Hello,

We supply drives to builders of packaging and transfer machines, who bolt them into their own frames. They need a right-angle servo gearmotor with a hollow output shaft that slides onto the machine's shaft. We expect to take 2,000 a year. It sells in the middle of the market: price matters, but so do few returns.

The axis indexes and reverses all shift. We need 45 Nm continuously at 296 rpm and 175 Nm for short peaks, from a 1,480 W motor on our 600 V servo drive. The machine may also pull down with 2,500 N at the end of the hollow shaft. Play at the output must stay within 12 arcminutes. After a power cut the unit must still know its position over at least 350 output turns. The drive must learn when the motor overheats. It also holds the axis, so we want no brake.

These faces are fixed:
- Hollow shaft: bore 25 H7, keyway to DIN 6885, 118 mm long.
- Both sides: flange face 105 mm across, pilot 75 mm, four M8 on a 90 mm circle.
- Underside: 60 mm below the output axis, four M8, 70 mm apart along the shaft, one pair 60 mm towards the motor and one 30 mm the other way.
- Motor: removable at an IEC flange FF 130 (pilot 110 mm, 130 mm circle), as we stock it separately.
- Cables: an M23 power plug that can leave forwards or rearwards, and our drive's sealed DRIVE-CLiQ plug.

The room is 420 mm long, 210 mm wide and 225 mm high, with connectors and lifting point. The mass limit is 22 kg. Units work indoors at 0 to 40 °C and are hosed down, so IP65.

We know that you machine, grind, cut gears, wind motors and assemble in house, and buy castings, forgings, mouldings, pressings, sheet work, extrusions, heat treatment and circuit boards from regular suppliers.

Kind regards

---

## What the torque and the foot demand

The output gives 45 Nm × 31 rad/s = 1,395 W. From a 1,480 W motor, that needs 94 % efficiency. At 3,000 rpm the motor gives 4.7 Nm, and 3,000 / 296 asks for a ratio near 10.

The foot lies 60 mm under the output axis, but an FF 130 flange has a radius of 80 mm. A motor level with the output would reach 20 mm below the foot, so its axis must be raised.

| Layout | Result at the brief's limits |
|---|---|
| Worm, 10 : 1 | About 85 to 90 % efficient; 94 % is needed |
| One bevel pair, 10 : 1 | A 10-tooth pinion needs a wheel of 101 teeth: 253 mm at module 2.5, over the 225 mm height. The motor also stays level with the output |
| Helical and bevel, coupled motor | A coupling of 35 mm and two more pinion bearings of 12 mm add 59 mm; 43 mm is free |
| Helical and bevel, pinion in the motor shaft | Chosen: 377 mm long |

The helical stage is 39 : 15 and lifts the motor by its centre distance of 36 mm. The bevel stage is 39 : 10. Together they give 10.14 : 1. At an assumed 97 %, 4.7 Nm becomes 46 Nm, and a motor peak of 18 Nm becomes 177 Nm.

## Teeth that reverse all shift

At 175 Nm the crown wheel's mean radius of 41.7 mm carries 4.2 kN. With a 35° spiral, the pinion's thrust is 4.2 × (tan 20° × sin 14.4° + sin 35° × cos 14.4°) / cos 35° = 3.3 kN. It changes direction when the axis reverses. Two opposed tapered roller bearings, 17 × 40 mm, therefore hold the pinion shaft. A ground sleeve between their cones sets the preload.

The bevel pair has module 2.5. I estimate 640 MPa at the tooth roots at peak, against 730 MPa allowed for a million reversing loads; this is still to be tested. The buyer must also say how many peaks to expect: beyond a million, less is allowed and the teeth may have to be larger. All four gears are case-hardened 16MnCr5.

The helical pinion's root is only 16.9 mm across. A 12 mm bore with a 4 mm key would leave 8.4 − 7.8 = 0.6 mm over the keyway. The pinion has a solid 14 mm shank instead, pressed into the motor shaft. The 0.03 mm interference gives about 154 MPa, which carries about 100 Nm at a friction of 0.12, against 18 Nm.

## A hollow shaft with two keys

The machine's 25 mm shaft sits inside a 40 mm journal in two 6008 bearings, centred 36.5 mm from the middle. A pull of 2,500 N at the shaft end loads the nearer one with 2,500 × 95.5 / 73 = 3.3 kN.

The crown wheel is pressed on and keyed. Its key seat lies opposite the bore's keyway, because on the same side only 0.2 mm would remain between them. An extraction disc with an M12 thread is keyed into the bore, so that a screw can push the unit off the machine's shaft. With the disc in place, that shaft enters from the other end, up to 91 mm deep.

## A motor that comes off as one unit

The stator has 12 slots and the rotor 8 poles, with an air gap of 0.7 mm. Four magnet rows, each turned by 3.75°, cancel nearly all the cogging. Copper loss at 3.7 A is 3 × 3.7² × 1.4 Ω = 57 W with the winding cold, and about 80 W at 120 °C. An aluminium jacket bonded round the stack carries it away.

At peak the pinion pushes sideways with 1.9 kN, 41.5 mm in front of the front bearing. Over a bearing span of 106 mm, this puts 2.7 kN on that 6205. It is fixed axially; the rear 6204 floats on a wave spring.

The flange's 10 mm holes leave each M8 head a ring of 12.3 mm outside, or 40 mm², to bear on. At 10 Nm a screw pulls with about 10 / (0.2 × 8) = 6.25 kN, which makes 155 MPa; A356 in temper T6 yields at about 200 MPa. At a friction of 0.12 the four screws hold 3 kN, against 1.9 kN from the pinion and 0.3 kN from the motor's torque at peak. The scatter of tightening, which narrows both margins, must be worked out before release.

A multiturn encoder counts 4,096 motor turns, or 404 at the output. A sensor on the winding is to report its temperature through the interface board, whose circuit is still to be designed.

## How each piece is made at 2,000 a year

| Pieces | Material | Process, and what it asks |
|---|---|---|
| Gear housing, motor adapter | Cast iron | Sand cast and milled; draft from the parting, stock on machined faces |
| Housing cover | S235, 4 mm | Laser cut, countersunk |
| Hollow shaft | C45 | Turned, broached, seal tracks induction-hardened, ground |
| Motor shaft | 42CrMo4 | Turned, seal track induction-hardened, ground |
| Crown wheel, bevel pinion shaft | 16MnCr5 | Turned, teeth milled, case-hardened; tooth spaces need run-out |
| Helical wheel and pinion | 16MnCr5 | Turned, hobbed, case-hardened |
| Spacers, bearing sleeve, extraction disc, rotor sleeve | C45 | Turned; bearing sleeve ground |
| Front shield | A356-T6 | Gravity die cast, for its thick flange and threaded bosses; heat-treated |
| Connector housing, rear shield, rear cover, interface box, socket hood | A380 | Die cast; thin walls with draft |
| Stator jacket | 6063-T6 | Sawn from an extrusion, bored |
| Laminations | M400-50A, 0.5 mm | Progressive die; 160,000 a year |
| End discs | PPS-GF40 | Injection moulded |
| Gaskets | NBR | Die cut |
| Interface board | FR4 | Four-layer board |

Bearings, seals, encoder, connectors, magnets, winding materials and fasteners are bought.

## Cables that stay dry and can be plugged

The M23 elbow swivels through 200°, from rearwards to forwards, where the interface box and its hood stop it. Three phase leads and an earth lead pass through a grommet into its neck. The encoder and sensor leads reach the board through a 23 × 14 mm opening under the box. They are long enough to be plugged with the box held off; the slack is then drawn back under the rear cover.

## Assembly and service

1. Fit the pinion shaft with its bearings, helical wheel and nut. Its shim is chosen by gauge beforehand.
2. Pass the crown wheel through the end opening and press the hollow shaft through it. Add bearings, and move shims from side to side to set the play. Press in the seals and close the cover.
3. Dowel and screw on the adapter.
4. Build the motor from the front shield backwards and clamp it with four M5 × 120 screws.
5. Turn the motor into mesh, tighten its four M8 screws to 10 Nm and fill with 0.4 litres of oil.

For service, a long screw in the front shield's M5 hole pushes the motor off its pilot. Two holes in the helical wheel take a puller.

## Check against the brief

| Target | Verdict |
|---|---|
| 45 Nm continuous | 46 Nm calculated; the assumed efficiency, heating at 40 °C and starting at 0 °C to be tested |
| 175 Nm peak | 177 Nm calculated, only 1 % over; efficiency, motor peak and bevel teeth to be tested |
| 296 rpm; 1,480 W on 600 V | Speed met at 3,000 motor rpm; 4.7 Nm × 314 rad/s = 1,476 W, heating to be tested |
| 2,500 N at the shaft end | Bearing life to be worked out with the tooth forces, then tested |
| Play, 12 arcminutes | 10.4 nominal, about 11.3 with the motor at the edge of its fits; tooth tolerances and bearing play, for which 0.7 is left, to be worked out and tested. If they take more, the bevel pair must be shimmed closer |
| 350 turns remembered | Met: 404 in the encoder; the drive can read them only once the interface board's circuit is designed |
| Overheating signal; no brake | Signal missed so far: the sensor is fitted, but the interface board's circuit, which has to pass its reading to the drive, is still to be designed and tested; the model has only the bare board and its socket. No brake |
| 420 × 210 × 225 mm | Met: 377 × 186 × 201 mm |
| 22 kg | Estimated at 19 kg; to be weighed |
| Shaft, side faces and foot | Met as drawn: shaft 118 mm long; faces 105 mm, pilots 75 mm, M8 on 90 mm; foot 60 mm down, M8 at 70 × 90 mm. Bore 25 H7 missed where it is relieved to 25.3 mm, over 31 mm of its length; the buyer has still to be asked. If they refuse, the relief must go and the bore be honed to size after the crown wheel is pressed on |
| FF 130 | Met: the pilot is turned to the usual 110 j6, for a hole of 110 H7, as one 0.08 mm under its hole would bring the play to 11.7 arcminutes. The four screw holes have the standard 10 mm; 9 mm would be 1 mm too small |
| M23 plug, forwards or rearwards | The elbow reaches both; room for the machine's plug and cable to be tested |
| DRIVE-CLiQ plug | Latch grooves and sealing land are estimated; to be tested with a plug |
| IP65 | To be tested |
| Middle price | Not costed |

These points stay open:

- **Bearing life:** with a rating of about 17 kN, the constant end load alone gives (17 / 3.3)³ = 137 million turns, or 7,700 hours at full speed. Tooth forces shorten it. We need the buyer's hours and load cycle to work out the rest; larger bearings may follow.
- **Gear finish:** the bevel teeth are polished after hardening, the helical ones stay as hobbed, and none are ground, so noise and contact need checking. If either fails, the teeth must be ground.
- **No breather:** warming from 20 to 80 °C raises the pressure in the gearbox by about 0.2 bar, which the seals must hold. If they leak in a hot run, a breather valve must replace the filler plug.
- **Rear cover:** only two screws press its gasket. Should water get past, it needs four.
- **Interface box:** only about 0.7 mm of metal stands between the hood's screw threads and the O-ring's lead-in. If tightening breaks it, the screws must move outward.

design.py (build123d, millimetres) builds the pieces and their assembly, and ends with product, the parts list, where each made piece names the folder of its shop programs. Its other words: bodies: what moves as one, the first standing still; joins: how the copies of a body hold; joints: a tree, each at 0 in the pose drawn; holds_by: the pair that keeps a setting, or hand, or load; stops: copies that meet at the end of a range; couples: gears, screws, belts and cables; cables: drawn only; order: each copy with the way it comes from, and how far; show: about six seconds of the product at work; stands: false if it is held, hung or bolted down; mounted: what a wall, door or bench holds; in_place: wound, tied or threaded where it sits; yearly: how many are made in a year; spec: the ratings, loads, sizes and flows of such a product; drives: what moves each axis. Part 1 of 3:

FILE: design.py
"""Servo gearmotor: a size 63 synchronous servomotor on a two-stage helical-bevel gearbox with a keyed hollow shaft."""

import functools
import math

from build123d import *


# Axes. x runs from the output axis toward the motor's rear, y along the output shaft.
OUTPUT_Z = 60
OFFSET = 36
TIGHT, TIGHT_WIDE, BEARING_FIT = 0.03, 0.04, 0.012  # interference of a ground press fit, of one over 30 across, and of a bearing seat
SEAL_GRIP, CAP_GRIP = 0.2, 0.4  # oversize of a shaft seal, and of a soft cap or bush
SPIGOT_PLAY, PILOT_PLAY = 0.06, 0.005  # the motor's pilot so lies within j6
CHAMFER, SPACER_CHAMFER = 0.5, 0.3

# Gear housing, about the output axis
CASE_END, CASE_INPUT, CASE_BOTTOM, CASE_TOP, CASE_SIDE = -56, 110, -57, 97, 45
CASE_CORNER, CASE_SLOPE, CASE_EDGE = 12, 16, 1.5
SAND_DRAFT, SAND_STOCK = 1, 2.5
PAD_TOP, PAD_BOTTOM, PAD_END, PAD_WIDTH, PAD_RAMP = 100, -OUTPUT_Z, -60, 25, 6
PAD_ROWS, PAD_HOLE_Y = (-30, 60), 35
FIELD_TOP, FIELD_HALF = 99, 25
NECK_X, NECK_TOP, NECK_R = 100, 95, 10
FACE_Y, FACE_SIZE, FACE_CLIP, FACE_PCD, FACE_BLEND = 53, 105, 19, 90, 3
PILOT_D, PILOT_Y = 75, 56
M8_THREAD, M8_DRILL = 14, 18
OIL_D, OIL_PITCH, OIL_THREAD, OIL_HEAD, OIL_SPOT, OIL_WASHER = 16, 1.5, 12, 21, 23, 1.5  # oil plugs to DIN 908
FILLER_X, FILLER_Z = 89, 95
DRAIN_X, DRAIN_Z, DRAIN_WAY = 84, -54.5, 6  # a way across the drain's boss empties the sump to its floor
ROOM_END, ROOM_INPUT, ROOM_BOTTOM, ROOM_TOP, ROOM_SIDE = -50, 101, -52, 90, 36
ROOM_SLOPE = 26  # the sloping wall is thick enough to feed the drain's boss as it freezes
BOSS_R, BOSS_DEEP, LID_BOSS_R, OIL_BOSS, HUB_R, HUB_Y = 9, 23, 5.3, 11, 44, 30
WINDOW_Z, WINDOW_W, WINDOW_H = 20, 44, 104  # the crown wheel goes in here
SEAT_X, SEAT_W, SEAT_CROSS_Z, SEAT_CROSS_H = -55, 55, 15, 66
LID_T, LID_W, LID_H, LID_CROSS_W, LID_CROSS_H = 4, 53, 130, 74, 59
LID_HOLE, LID_SINK = 4.5, 9  # for countersunk screws to ISO 10642
LID_SCREWS = [(y, z) for y in (-31, 31) for z in (-8, 15, 38)] + [(y, z) for y in (-14, 14) for z in (-39, 79)]
M4_THREAD, M4_DRILL = 8, 9.5
NOSE_R, NOSE_FROM, NOSE_TO, NOSE_WEB = 27, 53, 91, 20  # bearing boss of the bevel pinion
OIL_WAY = (12, 5)  # lets the oil in between the tapered roller bearings
PRINT_L, NOSE_PRINT, NOSE_LEAD = 25, 12, 1  # core prints, and the lead-in at each end of the nose's bore
WHEEL_WAY_R, MOTOR_WAY_R = 30.5, 17
ADAPTER_SCREWS = [(y, 71) for y in (-24, 24)] + [(y, -32) for y in (-35, 35)]
DOWELS, DOWEL_D, DOWEL_L, DOWEL_HOLE, DOWEL_FIT = [(-33, 22), (33, 52)], 6, 16, 9, 0.01  # a light fit, as grey iron bears; the motor shuts the dowels in

# Motor adapter, from its face on the housing
ADAPTER_T, PLATE_T = 18, 10
PLATE_BOTTOM, RIM_FROM = -42, PLATE_T - 0.5
FLANGE_D, MOTOR_PCD, MOTOR_PILOT, MOTOR_PILOT_L, RECESS = 160, 130, 110, 3.5, 4  # IEC 60072 flange FF 130
ADAPTER_SEAT, ADAPTER_BOSS, COUNTERBORE, DOWEL_SLIP = 6, 7, 14, DOWEL_D + 0.02
CORD, CORD_SEAT, CORD_ROOM = 1.5, 1.2, 2

# Output shaft: bore 25 H7 with a keyway to DIN 6885
SHAFT_D, SHAFT_END, BORE_D, KEYWAY_W, KEYWAY_TO = 40, 59, 25, 8, 15.8
COLLAR_D, CROWN_SEAT_D, CROWN_PRESS_L, CROWN_PILOT_PLAY = 48, 42, 17, 0.05
TRACK_UNDER, OUT_TRACK_Y = 0.1, 45  # each seal's track is h11, so that the bearing passes over it without touching
BORE_OVER, BORE_RELIEF, RELIEF_Y = 0.01, 0.3, (-7, 24)  # the bore is ground to the middle of H7, and relieved where the crown wheel squeezes it
OUT_BEARING, OUT_BEARING_Y, SHIM, SEAL_W = (SHAFT_D, 68, 15), 29, 0.5, 7
CROWN_KEY, CROWN_KEY_DEEP, CROWN_KEYWAY_TO, KEY_NOSE = (12, 8, 22), 5, 24.3, 1
DISC_Y, DISC_T, DISC_THREAD = 34, 12, 12
DISC_KEY, DISC_KEY_DEEP = (KEYWAY_W, 7, DISC_T), 4  # keeps the extraction disc from turning with its jacking screw

# Retaining rings: seat diameter, groove diameter, thickness, groove width, radial width
RING_68, RING_52, RING_40, RING_25 = (68, 71, 2.5, 2.65, 5), (52, 55, 2, 2.15, 4.5), (40, 42.5, 1.75, 1.85, 3.9), (25, 26.2, 1.2, 1.3, 2.7)
SHAFT_RING = (25, 23.9, 1.2, 1.3, 3)

# Spiral bevel stage, 39 : 10
BEVEL_MODULE, BEVEL_TEETH, CROWN_TEETH = 2.5, 10, 39
BEVEL_PRESSURE, SPIRAL = 24, 35  # the pressure angle is the transverse one, 20 degrees square to the teeth
BEVEL_ADDENDUM, CROWN_ADDENDUM, BEVEL_DEDENDUM, CROWN_DEDENDUM, BEVEL_THICKNESS, BEVEL_BACKLASH = 1, 0.45, 0.7, 1.1, 1.85, 0.04  # in modules
BEVEL_TOE, BEVEL_COLLAR, BEVEL_CROWNING = 34.5, 23, 0.015  # the pinion's flanks are eased by that much at toe and heel
CROWN_HUB_D, CROWN_HUB_L, CROWN_FLOOR, CROWN_BACK = 58, 24, 13, 19
CONE = BEVEL_MODULE * math.hypot(BEVEL_TEETH, CROWN_TEETH) / 2
MEAN_CONE, BEVEL_RUN = 43, (32.5, 55)  # the spaces run out between these distances from the apex
BEVEL_ANGLE = math.atan2(BEVEL_TEETH, CROWN_TEETH)
CROWN_ANGLE = math.pi / 2 - BEVEL_ANGLE
OUTPUT_TURN = 2 * 360 / CROWN_TEETH
BEVEL_TURN = 180 / BEVEL_TEETH

# Bevel pinion shaft, from the cones' apex
TAPER_BEARING, CONE_W, CUP_W = (17, 40, 13.25), 12, 11
TAPER_FROM, TAPER_TO = 53, 92
WHEEL_X, WHEEL_W, WHEEL_BORE, PULLER_D, PULLER_R = 94, 14, 15, 6, 16.5
WHEEL_KEY, WHEEL_KEY_DEEP, WHEEL_KEYWAY_TO = (5, 5, 14), 3, 9.8
NUT_THREAD, NUT_PITCH, NUT_D, NUT_T, TAB_T, TAB_W, TAB_DEEP, BEVEL_END = 12, 1, 22, 4, 1, 3, 1.5, 116
SLEEVE_D = 22

# Helical stage, 39 : 15
HELICAL_MODULE, PINION_TEETH, WHEEL_TEETH, HELICAL_BACKLASH = 1.25, 15, 39, 0.05
HELIX = math.degrees(math.acos(HELICAL_MODULE * (PINION_TEETH + WHEEL_TEETH) / (2 * OFFSET)))
PINION_X, PINION_W, SHANK_D, SHANK_L = 93, 16, 14, 20
RATIO = CROWN_TEETH / BEVEL_TEETH * WHEEL_TEETH / PINION_TEETH

# Motor body
FLANGE_X, JACKET_X, RING_X, REAR_X, COVER_X = CASE_INPUT + ADAPTER_T, 160, 209, 238.5, 278
HALF, FLAT, FLUTE_R, EDGE_R = 63, 39, 7.5, 4
TIE, TIE_HEAD_X, TIE_HOLE, TIE_POCKET, TIE_SPOT = (55.5, 31.5), 263, 6, 14, 11
TIE_WASHER, COVER_WASHER = (5.3, 10, 0.6), (4.3, 8, 0.5)  # toothed washers to DIN 6798, which carry the protective earth
STATOR_D, SHOULDER_D, SHOULDER_L, SPIGOT_L, SPIGOT_BORE = 108, 106, 4, 3.5, 102  # the stack stands on a shoulder in the jacket
JACKET_VOID = 9
DIE_STOCK, DIE_OUT, DIE_IN, DIE_WALL, DIE_WEB, DIE_BLEND = 0.6, 0.75, 1.3, 5.5, 4, 1

# Front shield, from the flange face
FLANGE_T, FLANGE_ROOT, FRONT_FLAT, FRONT_FLUTE, FRONT_STOCK = 10, 14, 38.5, 7, 1.5
WEDGE_W, WEDGE_FOOT, WEDGE_SLOPE, WEDGE_HOLE_R = 22, 30.5, 40, 72
JACK_AT = (-69, -25)
FRONT_BEARING, FRONT_BEARING_Z, FRONT_HUB_R, FRONT_HUB_TO, FRONT_WEB = (25, 52, 15), 7, 32, 27, 7
MOTOR_SEAL, FRONT_WAY_D, MOTOR_TRACK_TO = (25, 40, 7), 37, 3.8
TIE_THREAD, TIE_DRILL = 19, 22

# Stator and rotor: 12 slots, 8 poles
SLOTS, LAMINATION, STATOR_BORE, TOOTH_W, SLOT_FROM, SLOT_TO, SLOT_MOUTH = 12, 0.5, 63.4, 9, 34, 48.5, 2.5
STACK_X, STACK_L, LAMINATION_D = JACKET_X + SHOULDER_L, 40, STATOR_D - 0.1
STACK_PIN, STACK_PIN_Z, STACK_PIN_FIT, NOTCH_DEEP = (4, 10), 38, 0.02, 1.75  # a pin in the jacket and a notch in each sheet turn the leads to the connector
LINER_T, LINER_PROUD, END_DISC_D, END_DISC_T, END_DISC_EDGE = 0.25, 2, 101, 3, 1
COIL_HEAD, NEEDLE_LANE, STAR_RING = 9, 2.5, (36, 45, 3.5)
SENSOR, SENSOR_R, SENSOR_TURN, SLEEVE_WALL, SLEEVE_L, SENSOR_LEAD = (4, 10, 2.5), 41, -58, 0.6, 20, 1.3
POLES, ROTOR_D, MAGNET_T, MAGNET_ARC, BAND_T, ROTOR_SEAT, ROTOR_COLLAR = 8, 55, 3, 38, 0.5, 32, 36
MAGNET_ROWS = 4
MAGNET_L, SKEW = STACK_L / MAGNET_ROWS, 360 / math.lcm(SLOTS, POLES) / MAGNET_ROWS  # the rows are staggered over one period of the cogging, which so cancels
MOTOR_SHAFT_END = 258

# Rear shield and encoder
REAR_SPIGOT, REAR_SPIGOT_L = 108, 3.5
REAR_BEARING, REAR_BEARING_Z, WAVE_T, REAR_HUB_R, REAR_HUB_TO, REAR_WAY_D = (20, 47, 14), 3, 2, 28, 22.5, 40
ENCODER_D, ENCODER_L, ENCODER_EAR, ENCODER_TAPER, ENCODER_TAPER_L = 56, 36, 33, 9.25, 10
SENSOR_WAY = (41, -19)
EARTH, EARTH_Z, EARTH_SPOT, EARTH_LUG, EARTH_WASHER = (52.5, -21), 13, 10, 1, 0.5

# Rear cover
COVER_L, COVER_CROWN, LUG_L, LUG_SEAT, COVER_WALL = 32.5, 5.5, 13.5, 8.5, 3
COVER_SCREWS = [(TIE[1], TIE[0]), (-TIE[1], -TIE[0])]
COVER_BOSS, COVER_BOSS_L = 7.5, 13  # solid corner of the rear shield round each screw
COVER_GAP, COVER_SHEET, COVER_STOP = 0.8, 1, 7.4  # two stops set the squeeze of the cover's soft gasket

# Power connector and interface box, on the +y flat
SEAT_Y = 63.2
PLUG_X, PLUG_UP, PLUG_FLANGE, PLUG_HOLES, PLUG_FOOT, PLUG_WAY = 223.5, 12, 28, 22.6, 3.5, 18
PLUG_AXIS, PLUG_BARREL, PLUG_COLLAR, PLUG_NECK, PLUG_THREAD, CAP_FROM, CAP_TO = 28, 25, 10, 21, 23, 23, 45
PLUG_SWIVEL, PLUG_SWING = 14, (-5.5, 194.5)  # upward from the motor's axis; the elbow alone turns 270 degrees, here the box stops it
PLUG_LUG_X, PLUG_LUG = 9, (17, 9)
NECK_GAP = 0.2  # under the elbow's neck
LEAD_D, LEAD_CIRCLE, GRIP_FROM, GRIP_T = 2.2, 4, -5, 4  # the power leads, and the grommet that holds them in the wall
M3_THREAD, M3_DRILL = 5.3, 6.1
RIB_DEEP, PLUG_RIB_W, FOOT_RIB_W = 8.5, 7.5, 10  # ribs inside the wall keep the screws' holes blind
BOX_X, BOX_UP, BOX_W, BOX_H, BOX_L, BOX_GAP = 211, -19, 25, 41, 60, 4
FOOT_FROM, FOOT_TO, FOOT_W, FOOT_T, EAR_W = 29, 66.5, 32, 3.5, 38
FOOT_SCREWS = [(33, -15.6), (33, 15.6), (63.2, -12.8), (63.2, 12.8)]
BOX_GROOVE_Z, BOX_GROOVE_R, BOX_GROOVE_DEEP = 49.5, 2.5, 0.9
BOX_WALL, BOX_ROOM, BOX_STEP = 2.5, 57, 47
BOX_WAY_Z, BOX_WAY, BOX_WAY_DEEP, BUSH_WALL = 45, (23, 14, 4), 8.5, 0.8  # the opening in the foot, through which both leads are plugged to the board
HOOD_L, HOOD_W, HOOD_H, HOOD_MID, HOOD_PLATE, HOOD_SPIGOT, HOOD_WALL = 13.5, 22, 24, 27, 1.5, 4, 2.4
HOOD_PLAY, MOUTH_R, HOOD_EAR, HOOD_EAR_W, HOOD_EAR_FROM = 0.3, 3, 4, 20, 0.3
MOUTH_LEAD, MOUTH_LEAD_ANGLE, MOUTH_EDGE_R = 1, 20, 0.2  # lead-in for the hood's O-ring, to ISO 3601-2
HOOD_SCREWS, HOOD_TAP, HOOD_DRILL, HOOD_SPOT, HOOD_STOCK = [(3, -6.5), (3, 6.5)], 5, 6, 5, 0.4
# Seat of the sealed DRIVE-CLiQ plug: the land for its seal and the grooves for its two catches. Their sizes are estimated
BULKHEAD, PLUG_LAND, LAND_TO, CATCH_Z, CATCH_W, CATCH_DEEP, CATCH_D, CATCH_RUN = 2, (18, 16.4, 2.5), 8.5, 11.5, 2, 0.8, 10, 6
JACK, JACK_WINDOW, JACK_PLAY, JACK_GAP, JACK_SHEET = (16, 13, 21.5), (12.2, 10), 0.4, 0.8, 1  # the window takes an RJ45 plug to IEC 60603-7
BOARD_Y, BOARD_T, BOARD_W, BOARD_SLOT = -6.5, 1.6, 28, 2
ARM_X, ARM_W, ARM_L, BOARD_SCREWS, BOARD_HOLE = 12.5, 6, 18, (8, 14.5), 2.7  # the board is screwed to an arm of the hood
ENCODER_PORT, SENSOR_PORT, PORT_X, JACK_PEGS, PEG_D = 48, 36, 9.3, (11.5, 11.43), 3.2  # sockets on the board
SCREEN_PINS, SCREEN_PIN_D = (14.55, 15.5), 1.6  # the signal socket's shield is soldered in by two pins
BOARD_FACE = BOARD_Y + BOARD_T
JACK_AXIS = (HOOD_MID, BOARD_FACE + JACK[1] / 2)
BOX_MID = (BOX_GAP + BOX_H) / 2
MOUTH = (BOX_H - BOX_GAP - 2 * BOX_WALL, BOX_W - 2 * BOX_WALL)


def polar(r, degrees):
    return r * math.cos(math.radians(degrees)), r * math.sin(math.radians(degrees))


def pinwheel(point):
    """A point and its three quarter turns."""
    x, y = point
    return [(x, y), (-y, x), (-x, -y), (y, -x)]


MOTOR_SCREWS = pinwheel(polar(MOTOR_PCD / 2, 45))
FACE_HOLES = pinwheel((FACE_PCD / 2, 0))
TIES = pinwheel(TIE)
LEAD_HOLES = pinwheel((0, LEAD_CIRCLE))
PLUG_SCREWS = pinwheel((PLUG_HOLES / 2, PLUG_HOLES / 2))
LOW = (Align.CENTER, Align.CENTER, Align.MIN)
HIGH = (Align.CENTER, Align.CENTER, Align.MAX)


def half_section(points):
    """The sketch of a round piece's half section, from (radius, z) points."""
    with BuildSketch(Plane.XZ) as sketch:
        Polygon(*points, align=None)
    return sketch.sketch


def stepped(start, steps, bore=False, chamfer=CHAMFER):
    """The (radius, z) outline of diameters in a row, each given as (diameter, where it ends), with every free edge chamfered; a low step is a ramp."""
    inward = 1 if bore else -1
    points = []
    for k, (d, end) in enumerate(steps):
        r = d / 2
        shoulders = [(steps[n][0] - d) * inward / 2 if 0 <= n < len(steps) else chamfer for n in (k - 1, k + 1)]
        before, after = [high if high < chamfer + 0.2 else chamfer for high in shoulders]
        points += [(r + inward * before, start), (r, start + max(before, chamfer))] if before > 0 else [(r, start)]
        points += [(r, end - max(after, chamfer)), (r + inward * after, end)] if after > 0 else [(r, end)]
        start = end
    return [p for k, p in enumerate(points) if k == 0 or math.dist(p, points[k - 1]) > 1e-6]


def solid_section(outline):
    return half_section([(0, outline[0][1]), *outline, (0, outline[-1][1])])


def ring_section(bore, outside, start, end):
    return half_section([(bore / 2, start), (outside / 2, start), (outside / 2, end), (bore / 2, end)])


@functools.cache
def drilled(d, deep, thread=0, thread_deep=0):
    """What a drill leaves below z = 0, with its point, and the thread that a tap cuts in it."""
    point = d / 2 / math.tan(math.radians(59))
    mouth = [(thread / 2, 0), (thread / 2, -thread_deep), (d / 2, -thread_deep)] if thread else [(d / 2, 0)]
    with BuildPart() as hole:
        revolve(half_section([(0, 0), *mouth, (d / 2, -deep), (0, -deep - point)]), Axis.Z)
    return hole.part


def facing(origin, normal):
    return Plane(origin, z_dir=normal).location


def ring_outlines(bore, outside, length, chamfer):
    """Outside and inside of a ring that is chamfered at z = 0, the end that goes on first."""
    start = [[(r + way * chamfer, 0), (r, chamfer)] if chamfer else [(r, 0)] for r, way in ((outside / 2, -1), (bore / 2, 1))]
    return start[0] + [(outside / 2, length)], start[1] + [(bore / 2, length)]


def ring(bore, outside, length, chamfer=0.0):
    outer, inner = ring_outlines(bore, outside, length, chamfer)
    with BuildPart() as piece:
        revolve(half_section(outer + inner[::-1]), Axis.Z)
    return piece.part


# ---------------------------------------------------------------- gear housing

def side_outline(end, input_face, bottom, top, corner, slope_from):
    with BuildSketch() as sketch:
        Polygon((end, bottom), (slope_from, bottom), (input_face, bottom + input_face - slope_from), (input_face, top), (end, top), align=None)
        fillet(sketch.vertices().group_by(Axis.X)[0], corner)
        fillet(sketch.vertices().group_by(Axis.Y)[0].sort_by(Axis.X)[-1], corner / 2)
    return sketch.sketch


def octagon(size):
    with BuildSketch() as sketch:
        Rectangle(size, size)
        chamfer(sketch.vertices(), FACE_CLIP)
        fillet(sketch.vertices(), 2)
    return sketch.sketch


def face_boss():
    """The raised side face with its blend into the wall, standing on z = 0."""
    with BuildPart() as boss:
        Box(FACE_SIZE + 20, FACE_SIZE + 20, 1, align=HIGH)
        extrude(octagon(FACE_SIZE + 0.6), FACE_Y - CASE_SIDE + SAND_STOCK, taper=2)
        fillet(boss.faces().filter_by(Plane.XY).sort_by(Axis.Z)[1].inner_wires()[0].edges(), FACE_BLEND)
        with BuildSketch(Plane.XY.offset(-0.5)):
            with Locations((CASE_END + 2.5, CASE_BOTTOM + 2.5)):
                RectangleRounded(FACE_SIZE + 7, FACE_SIZE + 8, CASE_CORNER, align=Align.MIN)
        extrude(amount=20, mode=Mode.INTERSECT)
        with BuildSketch():
            Circle(PILOT_D / 2 + SAND_STOCK + 0.5)
        extrude(amount=PILOT_Y - CASE_SIDE + SAND_STOCK, taper=2)
    return boss.part


@functools.cache
def housing_outside():
    """The housing's outside as it is cast, parted at y = 0, with its machining stock."""
    with BuildPart() as body:
        outline = side_outline(CASE_END, CASE_INPUT + SAND_STOCK + 1, CASE_BOTTOM, CASE_TOP, CASE_CORNER, CASE_INPUT - CASE_SLOPE)
        extrude(Plane.XZ * outline, CASE_SIDE, taper=SAND_DRAFT)
        fillet(body.faces().sort_by(Axis.Y)[0].edges(), CASE_EDGE)
        with BuildSketch(Plane.YZ.offset(NECK_X)):  # the corners are rounded where the adapter's plate sits
            with Locations((-CASE_SIDE, NECK_TOP)):
                Rectangle(2 * NECK_R - 2, 2 * NECK_R - 2)
            with Locations((NECK_R - CASE_SIDE, NECK_TOP - NECK_R)):
                Circle(NECK_R + 0.3, mode=Mode.SUBTRACT)
        extrude(amount=20, taper=-3, mode=Mode.SUBTRACT)
        with BuildSketch(Plane.XZ):
            for level, way in ((PAD_TOP, 1), (PAD_BOTTOM, -1)):  # pads, with a ramp on each side
                flank = [(PAD_WIDTH / 2 + PAD_RAMP, level - 5 * way), (PAD_WIDTH / 2, level + 0.3 * way), (PAD_WIDTH / 2, level + (SAND_STOCK + 1.5) * way)]
                with Locations(*[(x, 0) for x in PAD_ROWS]):
                    Polygon(*(flank + [(-x, z) for x, z in flank[::-1]])[::way], align=None)
            with Locations((CASE_END + CASE_CORNER + 0.5, PAD_TOP - CASE_CORNER - 0.3)):  # the first top pad runs into the corner
                Circle(CASE_CORNER)
            with Locations(*[(PAD_END - SAND_STOCK - 1 + 5, z) for z in PAD_ROWS]):
                Rectangle(11, PAD_WIDTH + 1)
            with Locations((SEAT_X, SEAT_CROSS_Z)):
                Rectangle(2 * SAND_STOCK + 1, SEAT_CROSS_H + 4)
        extrude(amount=CASE_SIDE, taper=SAND_DRAFT)
        with BuildSketch(Plane.XZ):  # stock on the cover's seat, and a rim over the window
            with Locations((SEAT_X, WINDOW_Z)):
                Rectangle(2 * SAND_STOCK + 1, LID_H)
            with Locations((PAD_END - SAND_STOCK - 1 + 5, WINDOW_Z + WINDOW_H / 2)):
                Rectangle(11, 12)
        extrude(amount=SEAT_W / 2 - 1, taper=SAND_DRAFT)
        with BuildSketch(Plane.XZ):  # field for the rating plate
            with Locations((sum(PAD_ROWS) / 2, FIELD_TOP)):
                Rectangle(PAD_ROWS[1] - PAD_ROWS[0], 5, align=(Align.CENTER, Align.MAX))
        extrude(amount=FIELD_HALF, taper=SAND_DRAFT)
        add(Plane.XZ.offset(CASE_SIDE) * face_boss())
        mirror(about=Plane.XZ)
    return body.part


def input_way(wheel_r):
    """The keyhole through which the first stage passes, about the bevel pinion's axis."""
    with BuildSketch() as sketch:
        Circle(wheel_r)
        with Locations((0, OFFSET / 2)):
            SlotCenterToCenter(OFFSET, 2 * MOTOR_WAY_R, rotation=90)
    return sketch.sketch


def window():
    """The opening in the end wall, with draft from the parting."""
    w, h = WINDOW_W / 2, WINDOW_H / 2
    with BuildSketch() as sketch:
        with Locations((0, WINDOW_Z)):
            Polygon((w, -h), (w, h), (0, h + 0.5), (-w, h), (-w, -h), (0, -h - 0.5), align=None)
        fillet(sketch.vertices().filter_by(lambda v: abs(v.X) > 1), 5)
    return sketch.sketch


def nose():
    """The bevel pinion's bearing boss on its two webs, with draft from the parting."""
    thin = NOSE_WEB / 2 - CASE_SIDE * math.tan(math.radians(SAND_DRAFT)) / 2
    with BuildPart() as boss:
        with BuildSketch(Plane.YZ.offset(NOSE_FROM)) as section:
            Circle(NOSE_R)
            Polygon((CASE_SIDE, -thin), (CASE_SIDE, thin), (0, NOSE_WEB - thin), (-CASE_SIDE, thin), (-CASE_SIDE, -thin), (0, thin - NOSE_WEB), align=None)
            fillet(section.vertices().filter_by(lambda v: NOSE_R / 2 < abs(v.X) < NOSE_R), 5)
        extrude(amount=NOSE_TO - NOSE_FROM)
        with BuildSketch(Plane.XZ):
            with Locations(((NOSE_FROM + NOSE_TO) / 2, 0)):
                Rectangle(NOSE_TO - NOSE_FROM, 2 * CASE_SIDE)
        extrude(amount=CASE_SIDE, both=True, taper=SAND_DRAFT, mode=Mode.INTERSECT)
    return boss.part


@functools.cache
def nose_core():
    """The rod that cores the nose, with the pins for its oil ways; it lies between the halves of the main core, and has a print of its own beyond the input face."""
    r, start, end = TAPER_BEARING[1] / 2 - SAND_STOCK, NOSE_FROM - NOSE_PRINT, CASE_INPUT + PRINT_L + NOSE_PRINT
    with BuildPart() as core:
        revolve(Plane.YZ * half_section([(0, start), (r, start), (r, end), (0, end + 3)]), Axis.X)
        with BuildSketch():
            with Locations(((TAPER_FROM + TAPER_TO) / 2, 0)):
                SlotOverall(*OIL_WAY, rotation=90)
        extrude(amount=NOSE_R + 3, both=True)
    return core.part


@functools.cache
def housing_core():
    """The oil room with its bosses, and the four openings that carry the core's prints. Each half, to one side of y = 0, draws from its box along y."""
    boss = nose()
    with BuildPart() as core:
        outline = side_outline(ROOM_END, ROOM_INPUT, ROOM_BOTTOM, ROOM_TOP, 7, CASE_INPUT - ROOM_SLOPE)
        extrude(Plane.XZ * outline, ROOM_SIDE, both=True, taper=SAND_DRAFT)
        fillet(core.faces().filter_by(Plane.XZ).edges(), 3)
        for side in (Plane.XZ, Plane.ZX):
            for y, draft in ((HUB_Y, 0), (CASE_SIDE, 0.5)):
                with BuildSketch(side.offset(y)) as hub:
                    Circle(HUB_R + draft)
                    with Locations(*FACE_HOLES):
                        Circle(BOSS_R + draft)
                    fillet(hub.vertices().filter_by(lambda v: math.hypot(v.X, v.Y) < HUB_R + 0.6), 3)
            loft(ruled=True, mode=Mode.SUBTRACT)
        for plane in (Plane.XY.offset(PAD_TOP - BOSS_DEEP), Plane.XY.offset(PAD_BOTTOM)):
            with BuildSketch(plane):
                with Locations(*[(x, s * (PAD_HOLE_Y + 4)) for x in PAD_ROWS for s in (-1, 1)]):
                    SlotCenterToCenter(8, 2 * BOSS_R, rotation=90)
            extrude(amount=BOSS_DEEP, mode=Mode.SUBTRACT)
        with BuildSketch(Plane.YZ.offset(PAD_END)):
            with Locations(*[(s * (PAD_HOLE_Y + 4), z) for z in PAD_ROWS for s in (-1, 1)]):
                SlotCenterToCenter(8, 2 * BOSS_R)
        extrude(amount=BOSS_DEEP, mode=Mode.SUBTRACT)
        with BuildSketch(Plane.YZ.offset(SEAT_X)):
            for y, z in LID_SCREWS:
                if abs(y) > WINDOW_W / 2:
                    SlotCenterPoint((y + math.copysign(6, y), z), (y, z), 2 * LID_BOSS_R)
                elif y > 0:  # the two screws over the window, and the two under it, share a rib
                    with Locations((0, z + math.copysign(7, z))):
                        RectangleRounded(2 * (y + LID_BOSS_R), 2 * (7 + LID_BOSS_R), LID_BOSS_R)
        extrude(amount=M4_DRILL + 4.5, mode=Mode.SUBTRACT)
        with BuildSketch(Plane.YZ.offset(CASE_INPUT)):
            for y, z in ADAPTER_SCREWS:
                SlotCenterPoint((y + math.copysign(10, y), z) if z > 0 else (y + math.copysign(4, y), z - 4), (y, z), 2 * BOSS_R)
        extrude(amount=-BOSS_DEEP, mode=Mode.SUBTRACT)
        with BuildSketch(Plane.YZ.offset(CASE_INPUT)):
            for y, z in DOWELS:
                SlotCenterPoint((y + math.copysign(4, y), z), (y, z), 2 * DOWEL_D + 2)
        extrude(amount=-DOWEL_HOLE - 7, mode=Mode.SUBTRACT)
        with Locations((FILLER_X, 0, FILLER_Z)):
            Cylinder(OIL_D - 2, 2 * OIL_BOSS, mode=Mode.SUBTRACT)
        with BuildSketch(Plane.XY.offset(DRAIN_Z)):
            with Locations((DRAIN_X, 0)):
                Circle(OIL_D - 2)
                Rectangle(DRAIN_WAY, 2 * OIL_D, mode=Mode.SUBTRACT)
        extrude(amount=OIL_BOSS, mode=Mode.SUBTRACT)
        add(boss, mode=Mode.SUBTRACT)
        r, end = OUT_BEARING[1] / 2 - SAND_STOCK, PILOT_Y + PRINT_L
        revolve(Plane.XZ * solid_section([(r - 0.7, -end), (r + 0.4, -HUB_Y + 2), (r + 0.4, HUB_Y - 2), (r - 0.7, end)]), Axis.Y)
        extrude(Plane.YZ.offset(ROOM_END + 1) * window(), PAD_END - ROOM_END - PRINT_L)
        extrude(Plane.YZ.offset(ROOM_INPUT - 1) * input_way(WHEEL_WAY_R), CASE_INPUT - ROOM_INPUT + PRINT_L)
    return core.part


OUT_RING_Y = OUT_BEARING_Y + OUT_BEARING[2] + SHIM
OUT_GROOVE = (OUT_RING_Y + RING_68[2] - RING_68[3], OUT_RING_Y + RING_68[2])
NOSE_STACK = TAPER_BEARING[2] + SHIM + RING_40[2]
NOSE_GROOVES = [(TAPER_FROM + NOSE_STACK - RING_40[3], TAPER_FROM + NOSE_STACK), (TAPER_TO - NOSE_STACK, TAPER_TO - NOSE_STACK + RING_40[3])]
PAD_HOLES = [(row, y) for row in PAD_ROWS for y in (-PAD_HOLE_Y, PAD_HOLE_Y)]


def make_gear_housing():
    with BuildPart() as housing:
        add(housing_outside())
        add(housing_core(), mode=Mode.SUBTRACT)
        add(nose_core(), mode=Mode.SUBTRACT)
        with Locations((PAD_END, -PILOT_Y, PAD_BOTTOM)):  # pads, pilots and input face are milled
            Box(CASE_INPUT - PAD_END, 2 * PILOT_Y, PAD_TOP - PAD_BOTTOM, align=Align.MIN, mode=Mode.INTERSECT)
        with BuildSketch(Plane.YZ.offset(SEAT_X)):  # seat of the cover
            Rectangle(SEAT_W, 4 * PAD_TOP)
            with Locations((0, SEAT_CROSS_Z)):
                Rectangle(4 * CASE_SIDE, SEAT_CROSS_H)
        extrude(amount=-10, mode=Mode.SUBTRACT)
        r, edge = OUT_BEARING[1] / 2, PILOT_Y - CHAMFER
        bore = [(0, 0), (r, 0), (r, OUT_GROOVE[0]), (RING_68[1] / 2, OUT_GROOVE[0]), (RING_68[1] / 2, OUT_GROOVE[1]), (r, OUT_GROOVE[1]), (r, edge), (r + CHAMFER, PILOT_Y), (0, PILOT_Y)]
        for side in (Plane.XZ, Plane.ZX):
            revolve(side * half_section(bore), Axis.Y, mode=Mode.SUBTRACT)
            revolve(side * half_section([(PILOT_D / 2, FACE_Y), (FACE_SIZE, FACE_Y), (FACE_SIZE, PILOT_Y), (PILOT_D / 2 - CHAMFER, PILOT_Y), (PILOT_D / 2, edge)]), Axis.Y, mode=Mode.SUBTRACT)
        r, past = TAPER_BEARING[1] / 2, NOSE_LEAD + 0.5
        revolve(Plane.YZ * solid_section([(r + past, NOSE_FROM - 0.5), (r, NOSE_FROM + NOSE_LEAD), (r, NOSE_TO - NOSE_LEAD), (r + past, NOSE_TO + 0.5)]), Axis.X, mode=Mode.SUBTRACT)
        for groove in NOSE_GROOVES:
            revolve(Plane.YZ * ring_section(TAPER_BEARING[1] - 1, RING_40[1], *groove), Axis.X, mode=Mode.SUBTRACT)
        m8 = [facing((x, y, z), (0, 0, z)) for x, y in PAD_HOLES for z in (PAD_TOP, PAD_BOTTOM)]
        m8 += [facing((PAD_END, y, z), (-1, 0, 0)) for z, y in PAD_HOLES]
        m8 += [facing((x, y, z), (0, y, 0)) for x, z in FACE_HOLES for y in (-FACE_Y, FACE_Y)]
        m8 += [facing((CASE_INPUT, y, z), (1, 0, 0)) for y, z in ADAPTER_SCREWS]
        with Locations(*m8):
            add(drilled(6.8, M8_DRILL, 8, M8_THREAD), mode=Mode.SUBTRACT)
        with Locations(*[facing((SEAT_X, y, z), (-1, 0, 0)) for y, z in LID_SCREWS]):
            add(drilled(3.3, M4_DRILL, 4, M4_THREAD), mode=Mode.SUBTRACT)
        with Locations(*[facing((CASE_INPUT, y, z), (1, 0, 0)) for y, z in DOWELS]):
            add(drilled(DOWEL_D - DOWEL_FIT, DOWEL_HOLE), mode=Mode.SUBTRACT)
        with Locations(facing((FILLER_X, 0, FILLER_Z), (0, 0, 1)), facing((DRAIN_X, 0, DRAIN_Z), (0, 0, -1))):
            Cylinder(OIL_SPOT / 2, 6, align=LOW, mode=Mode.SUBTRACT)
            Cylinder(OIL_D / 2, OIL_THREAD + 1, align=HIGH, mode=Mode.SUBTRACT)
    return housing.part


def lid_outline():
    with BuildSketch() as sketch:
        with Locations((0, WINDOW_Z)):
            Rectangle(LID_W, LID_H)
        with Locations((0, SEAT_CROSS_Z)):
            Rectangle(LID_CROSS_W, LID_CROSS_H)
        fillet(sketch.vertices().filter_by(lambda v: abs(v.X) > LID_W / 2 + 1 or abs(v.Y - WINDOW_Z) > LID_H / 2 - 1), 5)
        fillet(sketch.vertices().filter_by(lambda v: abs(abs(v.X) - LID_W / 2) + abs(abs(v.Y - SEAT_CROSS_Z) - LID_CROSS_H / 2) < 0.01), 2)
        with Locations(*LID_SCREWS):
            Circle(LID_HOLE / 2, mode=Mode.SUBTRACT)
    return sketch.sketch


def make_housing_cover():
    with BuildPart() as cover:
        extrude(lid_outline(), LID_T)
        with Locations(*LID_SCREWS):
            Cone(LID_SINK / 2, 1, LID_SINK / 2 - 1, align=LOW, mode=Mode.SUBTRACT)
    return cover.part


def plate_outline():
    with BuildSketch() as sketch:
        with Locations((0, PLATE_BOTTOM)):
            Rectangle(2 * CASE_SIDE, NECK_TOP - PLATE_BOTTOM, align=(Align.CENTER, Align.MIN))
        fillet(sketch.vertices().group_by(Axis.Y)[-1], NECK_R)
        fillet(sketch.vertices().group_by(Axis.Y)[0], 4)
    return sketch.sketch


def adapter_casting():
    """The adapter as it is cast, about the bevel pinion's axis, parted behind the round flange."""
    parting = Plane.XY.offset(PLATE_T)
    with BuildPart() as casting:
        with BuildSketch(parting):
            with Locations((0, OFFSET)):
                Circle(FLANGE_D / 2 + SAND_STOCK)
        extrude(amount=ADAPTER_T - PLATE_T + SAND_STOCK, taper=1.5)
        extrude(parting * plate_outline(), -PLATE_T - SAND_STOCK, taper=1.5)
        with BuildSketch(parting):  # bosses for the motor's screws
            with Locations(*[(x, y + OFFSET) for x, y in MOTOR_SCREWS]):
                Circle(BOSS_R - 1)
        extrude(amount=ADAPTER_BOSS - PLATE_T, taper=10)
        with Locations(*[(x, y + OFFSET, ADAPTER_BOSS) for x, y in MOTOR_SCREWS]):  # room for the tap
            Cone(5.4, 5, ADAPTER_BOSS + SAND_STOCK, align=HIGH, mode=Mode.SUBTRACT)
        with BuildSketch(parting):  # way for the pinion and the slotted nut
            with Locations((0, OFFSET / 2)):
                SlotCenterToCenter(OFFSET, 2 * MOTOR_WAY_R - 3, rotation=90)
        extrude(amount=ADAPTER_T, both=True, taper=-2, mode=Mode.SUBTRACT)
    return casting.part


def make_motor_adapter():
    r, floor = MOTOR_PILOT / 2, ADAPTER_T - RECESS
    with BuildPart() as adapter:
        add(adapter_casting())
        Box(2 * FLANGE_D, 2 * FLANGE_D, ADAPTER_T, align=LOW, mode=Mode.INTERSECT)
        recess = [(r, floor), (r, ADAPTER_T - CORD_SEAT), (r + CORD_ROOM, ADAPTER_T - CORD_SEAT), (r + CORD_ROOM, ADAPTER_T)]
        for section in (solid_section(recess), ring_section(FLANGE_D, 2 * FLANGE_D, RIM_FROM, ADAPTER_T)):
            revolve(Pos(0, OFFSET) * section, Axis((0, OFFSET, 0), (0, 0, 1)), mode=Mode.SUBTRACT)
        with Locations(*[(x, y + OFFSET) for x, y in MOTOR_SCREWS]):
            Cylinder(8 / 2, ADAPTER_T, align=LOW, mode=Mode.SUBTRACT)
        with Locations(*ADAPTER_SCREWS):
            Cylinder(9 / 2, ADAPTER_T, align=LOW, mode=Mode.SUBTRACT)
            with Locations((0, 0, ADAPTER_SEAT)):
                Cylinder(COUNTERBORE / 2, ADAPTER_T, align=LOW, mode=Mode.SUBTRACT)
        with Locations(*DOWELS):
            Cylinder(DOWEL_SLIP / 2, ADAPTER_T, align=LOW, mode=Mode.SUBTRACT)
    return adapter.part


# ---------------------------------------------------------------- gears and their shafts

def bevel_flank(pinion, count=7):
    """Half a tooth space as (cone angle, half angle of the space): the full round of its root, and the spherical involute from there to the tip."""
    teeth, pitch = (BEVEL_TEETH, BEVEL_ANGLE) if pinion else (CROWN_TEETH, CROWN_ANGLE)
    addendum, dedendum = (BEVEL_ADDENDUM, BEVEL_DEDENDUM) if pinion else (CROWN_ADDENDUM, CROWN_DEDENDUM)
    space = math.pi - BEVEL_THICKNESS if pinion else BEVEL_THICKNESS + BEVEL_BACKLASH
    base = math.asin(math.sin(pitch) * math.cos(math.radians(BEVEL_PRESSURE)))
    root, tip = [pitch + math.atan(h * BEVEL_MODULE / CONE) for h in (-dedendum, addendum + 0.15)]

    def involute(cone):
        roll = math.acos(min(math.cos(cone) / math.cos(base), 1))
        return roll / math.sin(base) - math.atan(math.tan(roll) / math.sin(base))

    def half(cone):
        return space / teeth + involute(cone) - involute(pitch)

    def across(cone):
        """The width, square to the teeth, that a radian takes on that cone."""
        return math.sin(cone) / math.hypot(1, math.tan(math.radians(SPIRAL)) * math.sin(cone) / math.sin(pitch))

    radius = 0
    for _ in range(20):  # the round grows until it touches the flank
        radius, start = min((math.hypot(c - root - radius, half(c) * across(c)), c) for c in (root + (pitch - root) * k / 200 for k in range(200)))
    sweep = math.acos(1 - (start - root) / radius)
    rounded = [(root + radius * (1 - math.cos(a)), radius * math.sin(a)) for a in (sweep * k / count for k in range(1, count))]
    cones = [start + (tip - start) * (k / (count - 1)) ** 1.3 for k in range(count)]
    return [(root, 0)] + [(c, width / across(c)) for c, width in rounded], [(c, half(c)) for c in cones]


def bevel_point(pinion, distance, cone, half=0, side=0):
    """A point on that side of a space, at that distance from the apex; the teeth follow a spiral of constant angle."""
    pitch, hand = (BEVEL_ANGLE, 1) if pinion else (CROWN_ANGLE, -1)
    eased = pinion * BEVEL_CROWNING * ((distance - MEAN_CONE) / (CONE - MEAN_CONE)) ** 2 / (distance * math.sin(pitch))
    turn = side * (half + eased) + hand * math.tan(math.radians(SPIRAL)) * math.log(distance / MEAN_CONE) / math.sin(pitch)
    return Vector(distance * math.sin(cone) * math.cos(turn), distance * math.sin(cone) * math.sin(turn), distance * math.cos(cone))


def bevel_space(pinion, count=9):
    """One tooth space, lofted from toe to heel through sections square to the pitch cone."""
    pitch, (root, flank) = BEVEL_ANGLE if pinion else CROWN_ANGLE, bevel_flank(pinion)
    sections = []
    for distance in (BEVEL_RUN[0] + (BEVEL_RUN[1] - BEVEL_RUN[0]) * k / (count - 1) for k in range(count)):
        plane = Plane(bevel_point(pinion, distance, pitch), z_dir=bevel_point(pinion, distance, pitch))

        def on_plane(*place):
            reach = distance ** 2 / bevel_point(pinion, distance, *place).dot(plane.z_dir)
            point = plane.to_local_coords(bevel_point(pinion, reach, *place))
            return point.X, point.Y

        left, right = [[on_plane(*place, side) for place in root[2::2] + flank] for side in (-1, 1)]
        first = len(left) - len(flank)
        with BuildSketch(plane) as section:
            with BuildLine():
                Spline(*left[first::-1], on_plane(*root[0]), *right[:first + 1])
                Spline(*right[first:])
                Polyline(right[-1], on_plane(flank[-1][0] + 0.02), left[-1])
                Spline(*left[first:][::-1])
            make_face()
        sections.append(section.sketch)
    with BuildPart() as space:
        loft(sections)
    return space.part


def heel(pitch, height):
    """(radius, z) on the back cone, that far above the pitch cone."""
    return CONE * math.sin(pitch) + height * math.cos(pitch), CONE * math.cos(pitch) - height * math.sin(pitch)


CROWN_TIP, BEVEL_TIP = heel(CROWN_ANGLE, CROWN_ADDENDUM * BEVEL_MODULE), heel(BEVEL_ANGLE, BEVEL_ADDENDUM * BEVEL_MODULE)
CROWN_TOE = (BEVEL_TOE, CROWN_TIP[1] * BEVEL_TOE / CROWN_TIP[0])
CROWN_RIM = heel(CROWN_ANGLE, (CONE * math.cos(CROWN_ANGLE) - CROWN_BACK) / math.sin(CROWN_ANGLE))
CROWN_HUB = stepped(0, [(CROWN_HUB_D, CROWN_HUB_L)])
CROWN_BORE = stepped(0, [(CROWN_SEAT_D, CROWN_HUB_L)], True, 1)


def make_crown_wheel():
    hub = CROWN_HUB_D / 2
    with BuildPart() as wheel:
        revolve(half_section([*CROWN_HUB[:2], (hub, CROWN_FLOOR), (BEVEL_TOE, CROWN_FLOOR), CROWN_TOE, CROWN_TIP, CROWN_RIM, (hub, CROWN_BACK), *CROWN_HUB[2:], *CROWN_BORE[::-1]]), Axis.Z)
        Box(CROWN_KEYWAY_TO, CROWN_KEY[0], CROWN_HUB_L, align=(Align.MIN, Align.CENTER, Align.MIN), mode=Mode.SUBTRACT)
        space = bevel_space(False)
        with PolarLocations(0, CROWN_TEETH):
            add(space, mode=Mode.SUBTRACT)
    return wheel.part


BEVEL_HEAD = [(BEVEL_TIP[0] * BEVEL_TOE / BEVEL_TIP[1], BEVEL_TOE), BEVEL_TIP, heel(BEVEL_ANGLE, (BEVEL_COLLAR / 2 - CONE * math.sin(BEVEL_ANGLE)) / math.cos(BEVEL_ANGLE))]
BEVEL_STEPS = [(BEVEL_COLLAR, TAPER_FROM), (TAPER_BEARING[0] + BEARING_FIT, TAPER_TO - 1), (WHEEL_BORE + TIGHT, WHEEL_X + WHEEL_W - 1), (NUT_THREAD, BEVEL_END)]
WHEEL_KEY_X = WHEEL_X + WHEEL_KEY[2] / 2


def make_bevel_pinion_shaft():
    with BuildPart() as shaft:
        revolve(solid_section(BEVEL_HEAD + stepped(0, BEVEL_STEPS, chamfer=SPACER_CHAMFER)[2:]), Axis.Z)
        space = bevel_space(True)
        with PolarLocations(0, BEVEL_TEETH):
            add(space, mode=Mode.SUBTRACT)
        with BuildSketch(Plane.YZ.offset(WHEEL_BORE / 2 - WHEEL_KEY_DEEP)):
            with Locations((0, WHEEL_KEY_X)):
                SlotCenterToCenter(WHEEL_KEY[2], WHEEL_KEY[0], rotation=90)
        extrude(amount=WHEEL_KEY[1], mode=Mode.SUBTRACT)
        with BuildSketch(Plane.YZ.offset(TAB_DEEP - NUT_THREAD / 2)):  # slot for the locking plate's tongue
            SlotCenterPoint((0, BEVEL_END), (0, WHEEL_X + WHEEL_W - 1), TAB_W)
        extrude(amount=-TAB_W - 1, mode=Mode.SUBTRACT)
    return shaft.part


def pitch_radius(teeth):
    return OFFSET * teeth / (PINION_TEETH + WHEEL_TEETH)


def helical_twist(teeth, length):
    return math.degrees(length * math.tan(math.radians(HELIX)) / pitch_radius(teeth))


def helical_teeth(teeth, width, hand):
    """A hobbed helical gear from z = 0, with a tooth on +x at that face."""
    r = pitch_radius(teeth)
    pressure = math.atan(math.tan(math.radians(20)) / math.cos(math.radians(HELIX)))
    base, root, tip = r * math.cos(pressure), r - 1.25 * HELICAL_MODULE, r + HELICAL_MODULE

    def half_tooth(radius):
        angle = math.acos(min(base / radius, 1))
        return math.degrees(math.pi / 2 / teeth - HELICAL_BACKLASH / 2 / r + math.tan(pressure) - pressure - math.tan(angle) + angle)

    start = max(base, root + 0.4)
    radii = [start + (tip - start) * k / 4 for k in range(5)]
    flank = [(root, half_tooth(start) + math.degrees(0.25 / root))] + [(radius, half_tooth(radius)) for radius in radii]
    with BuildSketch() as section:
        with BuildLine():
            for k in range(teeth):
                middle = 360 * k / teeth
                rise, fall = [[polar(radius, middle + side * half) for radius, half in flank] for side in (-1, 1)]
                Spline(*rise)
                ThreePointArc(rise[-1], polar(tip, middle), fall[-1])
                Spline(*fall[::-1])
                Line(fall[0], polar(root, middle + 360 / teeth - flank[0][1]))
        make_face()
    return Solid.extrude_linear_with_rotation(section.face(), (0, 0, 0), (0, 0, width), hand * helical_twist(teeth, width))


WHEEL_HOLE = stepped(0, [(WHEEL_BORE, WHEEL_W)], True)
PULLER_HOLES = [(0, -PULLER_R), (0, PULLER_R)]


def make_helical_wheel():  # left-handed
    teeth = helical_teeth(WHEEL_TEETH, WHEEL_W, -1)
    with BuildPart() as wheel:
        add(teeth)
        revolve(solid_section(WHEEL_HOLE), Axis.Z, mode=Mode.SUBTRACT)
        Box(WHEEL_KEYWAY_TO, WHEEL_KEY[0], WHEEL_W, align=(Align.MIN, Align.CENTER, Align.MIN), mode=Mode.SUBTRACT)
        with Locations(*PULLER_HOLES):
            Cylinder(PULLER_D / 2, WHEEL_W, align=LOW, mode=Mode.SUBTRACT)
    return wheel.part


SHANK = [((SHANK_D + TIGHT) / 2, PINION_W), *stepped(PINION_W, [(SHANK_D + TIGHT, PINION_W + SHANK_L)], chamfer=1)[2:]]


def make_helical_pinion():  # right-handed, its shank pressed into the motor shaft
    teeth = helical_teeth(PINION_TEETH, PINION_W, 1)
    with BuildPart() as pinion:
        add(teeth)
        revolve(solid_section(SHANK), Axis.Z)
    return pinion.part


OUT_TRACK, OUT_SEAT = SHAFT_D - TRACK_UNDER, SHAFT_D + BEARING_FIT
HOLLOW_STEPS = [(OUT_TRACK, -OUT_TRACK_Y), (OUT_SEAT, -OUT_BEARING_Y), (COLLAR_D, 0), (CROWN_SEAT_D + TIGHT_WIDE, CROWN_PRESS_L), (CROWN_SEAT_D - CROWN_PILOT_PLAY, CROWN_HUB_L - 0.5),
                (OUT_SEAT, OUT_TRACK_Y), (OUT_TRACK, SHAFT_END)]
HOLLOW_OUTSIDE = stepped(-SHAFT_END, HOLLOW_STEPS, chamfer=1)
HOLLOW_BORE = [(BORE_D + BORE_OVER, RELIEF_Y[0]), (BORE_D + BORE_RELIEF, RELIEF_Y[1]), (BORE_D + BORE_OVER, SHAFT_END)]
HOLLOW_INSIDE = stepped(-SHAFT_END, HOLLOW_BORE, True)
DISC_GROOVES = [(DISC_Y - RING_25[2], DISC_Y - RING_25[2] + RING_25[3]), (DISC_Y + DISC_T + RING_25[2] - RING_25[3], DISC_Y + DISC_T + RING_25[2])]
CROWN_KEY_TO = CROWN_HUB_L - 0.2  # the spacer shuts the key in
CROWN_KEY_Y = (CROWN_KEY_TO - CROWN_KEY[2] + CROWN_KEY[0] / 2, CROWN_KEY_TO - KEY_NOSE)  # the middles of its seat's round ends

def make_hollow_shaft():
    with BuildPart() as shaft:
        revolve(half_section(HOLLOW_OUTSIDE + HOLLOW_INSIDE[::-1]), Axis.Z)
        for groove in DISC_GROOVES:
            revolve(ring_section(BORE_D - 1, RING_25[1], *groove), Axis.Z, mode=Mode.SUBTRACT)
        Box(KEYWAY_TO, KEYWAY_W, 2 * SHAFT_END, align=(Align.MIN, Align.CENTER, Align.CENTER), mode=Mode.SUBTRACT)
        with BuildSketch(Plane.YZ.offset(CROWN_KEY_DEEP - CROWN_SEAT_D / 2)):
            SlotCenterPoint((0, sum(CROWN_KEY_Y) / 2), (0, CROWN_KEY_Y[1]), CROWN_KEY[0])
        extrude(amount=-CROWN_KEY[1], mode=Mode.SUBTRACT)
    return shaft.part


# Spacers as bore, outside, length
CROWN_SPACER = (SHAFT_D + 0.1, COLLAR_D, OUT_BEARING_Y - CROWN_HUB_L)
BEARING_SLEEVE = (TAPER_BEARING[0] + 0.1, SLEEVE_D, TAPER_TO - TAPER_FROM - 2 * CONE_W)
WHEEL_SPACER = (WHEEL_BORE + 0.1, SLEEVE_D, WHEEL_X - TAPER_TO)
DISC = (DISC_THREAD, BORE_D - 0.2, DISC_T)


def make_crown_spacer():
    return ring(*CROWN_SPACER, SPACER_CHAMFER)


def make_bearing_sleeve():
    return ring(*BEARING_SLEEVE, SPACER_CHAMFER)


def make_wheel_spacer():
    return ring(*WHEEL_SPACER, SPACER_CHAMFER)


def make_extraction_disc():
    blank = ring(*DISC, SPACER_CHAMFER)
    with BuildPart() as disc:
        add(blank)
        with Locations((BORE_D / 2 - DISC_KEY_DEEP, 0)):
            Box(DISC_KEY[1], DISC_KEY[0], DISC_T, align=(Align.MIN, Align.CENTER, Align.MIN), mode=Mode.SUBTRACT)
    return disc.part


# ---------------------------------------------------------------- motor body

def fluted(half=HALF, flat=FLAT, flute=FLUTE_R, edge=EDGE_R):
    """The motor's section: a square with a flute along each corner."""
    with BuildSketch() as sketch:
        Rectangle(2 * half, 2 * flat)
        Rectangle(2 * flat, 2 * half)
        inner = sketch.vertices().filter_by(lambda v: max(abs(v.X), abs(v.Y)) < flat + 1)
        outer = sketch.vertices().filter_by(lambda v: max(abs(v.X), abs(v.Y)) > flat + 1)
        fillet(inner, flute)
        fillet(sketch.vertices().filter_by(lambda v: any(v.distance_to(o) < 0.01 for o in outer)), edge)
    return sketch.sketch


def corners(points, inset, radius):
    """Blocks that fill the lobes' corners at those points, from that far inside each point outward."""
    with BuildSketch() as sketch:
        with Locations(*[(x + math.copysign(12 - inset, x), y + math.copysign(12 - inset, y)) for x, y in points]):
            RectangleRounded(24, 24, radius)
    return sketch.sketch


def ribs(ups, width):
    """Ribs inside the +x flat, behind rows of screws."""
    with BuildSketch() as sketch:
        with Locations(*[(HALF, up) for up in ups]):
            RectangleRounded(2 * RIB_DEEP, width, 1.5)
    return sketch.sketch


def shell_room(wall, *filled):
    """The inside of a die-cast part of the body, less the filled corners and the ribs."""
    with BuildSketch() as sketch:
        add(fluted(HALF - wall, FLAT - wall, FLUTE_R + wall, 3))
        for blocks in filled:
            add(blocks, mode=Mode.SUBTRACT)
    return sketch.sketch


def die_room(outline, depth):
    """A room above the web of a die-cast part, with draft and a blend at its floor."""
    with BuildPart() as room:
        extrude(Plane.XY.offset(DIE_WEB) * outline, depth, taper=-DIE_IN)
        fillet(room.faces().sort_by(Axis.Z)[0].edges(), DIE_BLEND)
    return room.part


def wedge_places():
    """The tapped holes in the front shield's four sloping bosses; the first looks up."""
    z = WEDGE_FOOT - (WEDGE_HOLE_R - HALF) / math.tan(math.radians(WEDGE_SLOPE))
    return [Rot(0, 0, 90 * k) * Pos(0, WEDGE_HOLE_R, z) * Rot(WEDGE_SLOPE - 90, 0, 0) for k in range(4)]


FRONT_L = JACKET_X - FLANGE_X


def front_casting():
    """The front shield as it is cast, parted at the flange face."""
    top, r, stock = FRONT_L + FRONT_STOCK, FLANGE_D / 2, FRONT_STOCK
    with BuildPart() as casting:
        with BuildSketch(Plane.XY.offset(FLANGE_T - 2)):
            Rectangle(WEDGE_W, 2 * r + 10)
            Rectangle(2 * r + 10, WEDGE_W)
        extrude(amount=WEDGE_FOOT, taper=1.5)
        with BuildSketch(Plane.YZ, mode=Mode.PRIVATE) as slope:
            rise = (r + 5 - HALF) / math.tan(math.radians(WEDGE_SLOPE))
            Polygon((HALF - 1, WEDGE_FOOT + rise / (r + 5 - HALF)), (r + 5, WEDGE_FOOT - rise), (r + 5, 0), (-r - 5, 0), (-r - 5, WEDGE_FOOT - rise), (1 - HALF, WEDGE_FOOT + rise / (r + 5 - HALF)), align=None)
        extrude(slope.sketch, r + 5, both=True, mode=Mode.INTERSECT)
        extrude(Rot(0, 0, 90) * slope.sketch, r + 5, both=True, mode=Mode.INTERSECT)
        revolve(solid_section([(r + 3, -stock), (r + 3, FLANGE_T - 0.7), (HALF - 4, FLANGE_ROOT + 1)]), Axis.Z)
        revolve(solid_section([(r + stock + 0.2, -stock), (r + stock - 1, top)]), Axis.Z, mode=Mode.INTERSECT)
        extrude(Plane.XY.offset(FLANGE_T - 1) * fluted(HALF + 0.3, FRONT_FLAT, FRONT_FLUTE), top - FLANGE_T + 1, taper=1)
        revolve(solid_section([(SHOULDER_D / 2 + stock + 0.2, top), (SHOULDER_D / 2 + stock, top + SPIGOT_L)]), Axis.Z)
        revolve(solid_section([(MOTOR_PILOT / 2 + stock, -stock - MOTOR_PILOT_L), (MOTOR_PILOT / 2 + stock + 0.2, -stock)]), Axis.Z)
        room, hub, way = SPIGOT_BORE / 2, FRONT_BEARING[1] / 2 - stock, FRONT_WAY_D / 2 - stock
        with BuildSketch(Plane.XZ) as hollow:  # room for the winding head
            Polygon((FRONT_HUB_R + 0.8, FRONT_WEB), (room - 1.1, FRONT_WEB), (room, top + SPIGOT_L), (0, top + SPIGOT_L), (0, FRONT_HUB_TO), (FRONT_HUB_R, FRONT_HUB_TO), align=None)
            fillet(hollow.vertices().group_by(Axis.Y)[0], 3)
        revolve(axis=Axis.Z, mode=Mode.SUBTRACT)
        with BuildSketch(Plane.XY.offset(FRONT_WEB - 1)):  # ribs
            with PolarLocations((FRONT_HUB_R + room) / 2, 8, start_angle=22.5):
                Rectangle(room - FRONT_HUB_R + 5, 5)
        extrude(amount=12, taper=2)
        revolve(solid_section([(way, -stock - MOTOR_PILOT_L), (way - 0.5, -stock), (way, FRONT_BEARING_Z + stock), (hub - 0.7, FRONT_BEARING_Z + stock), (hub, FRONT_HUB_TO)]), Axis.Z, mode=Mode.SUBTRACT)
        revolve(half_section([(26, -stock - MOTOR_PILOT_L), (29, 0.5), (46, 0.5), (49, -stock - MOTOR_PILOT_L)]), Axis.Z, mode=Mode.SUBTRACT)
    return casting.part


def spigot(d, face, length):
    """A spigot's outline from its face to its chamfered end."""
    way = math.copysign(CHAMFER, length)
    return [(d / 2, face), (d / 2, face + length - way), (d / 2 - CHAMFER, face + length)]


def turned_face(outline, way):
    """All that lies beyond a turned face and its spigot."""
    far = outline[-1][1] + 10 * way
    return half_section([(FLANGE_D, outline[0][1]), *outline, (0, outline[-1][1]), (0, far), (FLANGE_D, far)])


FRONT_PILOT = spigot(MOTOR_PILOT - PILOT_PLAY, 0, -MOTOR_PILOT_L)
FRONT_RIM = [(FLANGE_D / 2 - CHAMFER, 0), (FLANGE_D / 2, CHAMFER), (FLANGE_D / 2, FLANGE_ROOT)]
FRONT_SPIGOT = spigot(SHOULDER_D - SPIGOT_PLAY, FRONT_L, SPIGOT_L)
FRONT_RING_Z = FRONT_BEARING_Z + FRONT_BEARING[2]
FRONT_GROOVE = (FRONT_RING_Z + RING_52[2] - RING_52[3], FRONT_RING_Z + RING_52[2])
FRONT_BORE = stepped(-MOTOR_PILOT_L, [(MOTOR_SEAL[1], MOTOR_SEAL[2] - MOTOR_PILOT_L), (FRONT_WAY_D, FRONT_BEARING_Z), (FRONT_BEARING[1], FRONT_HUB_TO)], True)


def make_front_shield():
    casting = front_casting()
    with BuildPart() as shield:
        add(casting)
        revolve(turned_face(FRONT_PILOT, -1), Axis.Z, mode=Mode.SUBTRACT)
        revolve(half_section([*FRONT_RIM, (FLANGE_D, FRONT_RIM[-1][1]), (FLANGE_D, 0)]), Axis.Z, mode=Mode.SUBTRACT)
        revolve(turned_face(FRONT_SPIGOT, 1), Axis.Z, mode=Mode.SUBTRACT)
        revolve(solid_section(FRONT_BORE), Axis.Z, mode=Mode.SUBTRACT)
        revolve(ring_section(RING_52[0] - 1, RING_52[1], *FRONT_GROOVE), Axis.Z, mode=Mode.SUBTRACT)
        with Locations(*MOTOR_SCREWS):
            Cylinder(10 / 2, FRONT_L, align=LOW, mode=Mode.SUBTRACT)
        with Locations(*[(x, y, FLANGE_T) for x, y in MOTOR_SCREWS]):
            Cylinder(COUNTERBORE / 2, FLANGE_T, align=LOW, mode=Mode.SUBTRACT)
        with Locations(JACK_AT):
            Cylinder(5 / 2, FRONT_L, align=LOW, mode=Mode.SUBTRACT)
        with Locations((*JACK_AT, FLANGE_T)):
            Cylinder(5, FLANGE_T, align=LOW, mode=Mode.SUBTRACT)
        with Locations(*[(x, y, FRONT_L) for x, y in TIES]):
            add(drilled(4.2, TIE_DRILL, 5, TIE_THREAD), mode=Mode.SUBTRACT)
        with Locations(*wedge_places()):
            add(drilled(6.8, M8_DRILL, 8, M8_THREAD + 1), mode=Mode.SUBTRACT)
    return shield.part


JACKET_L = RING_X - JACKET_X
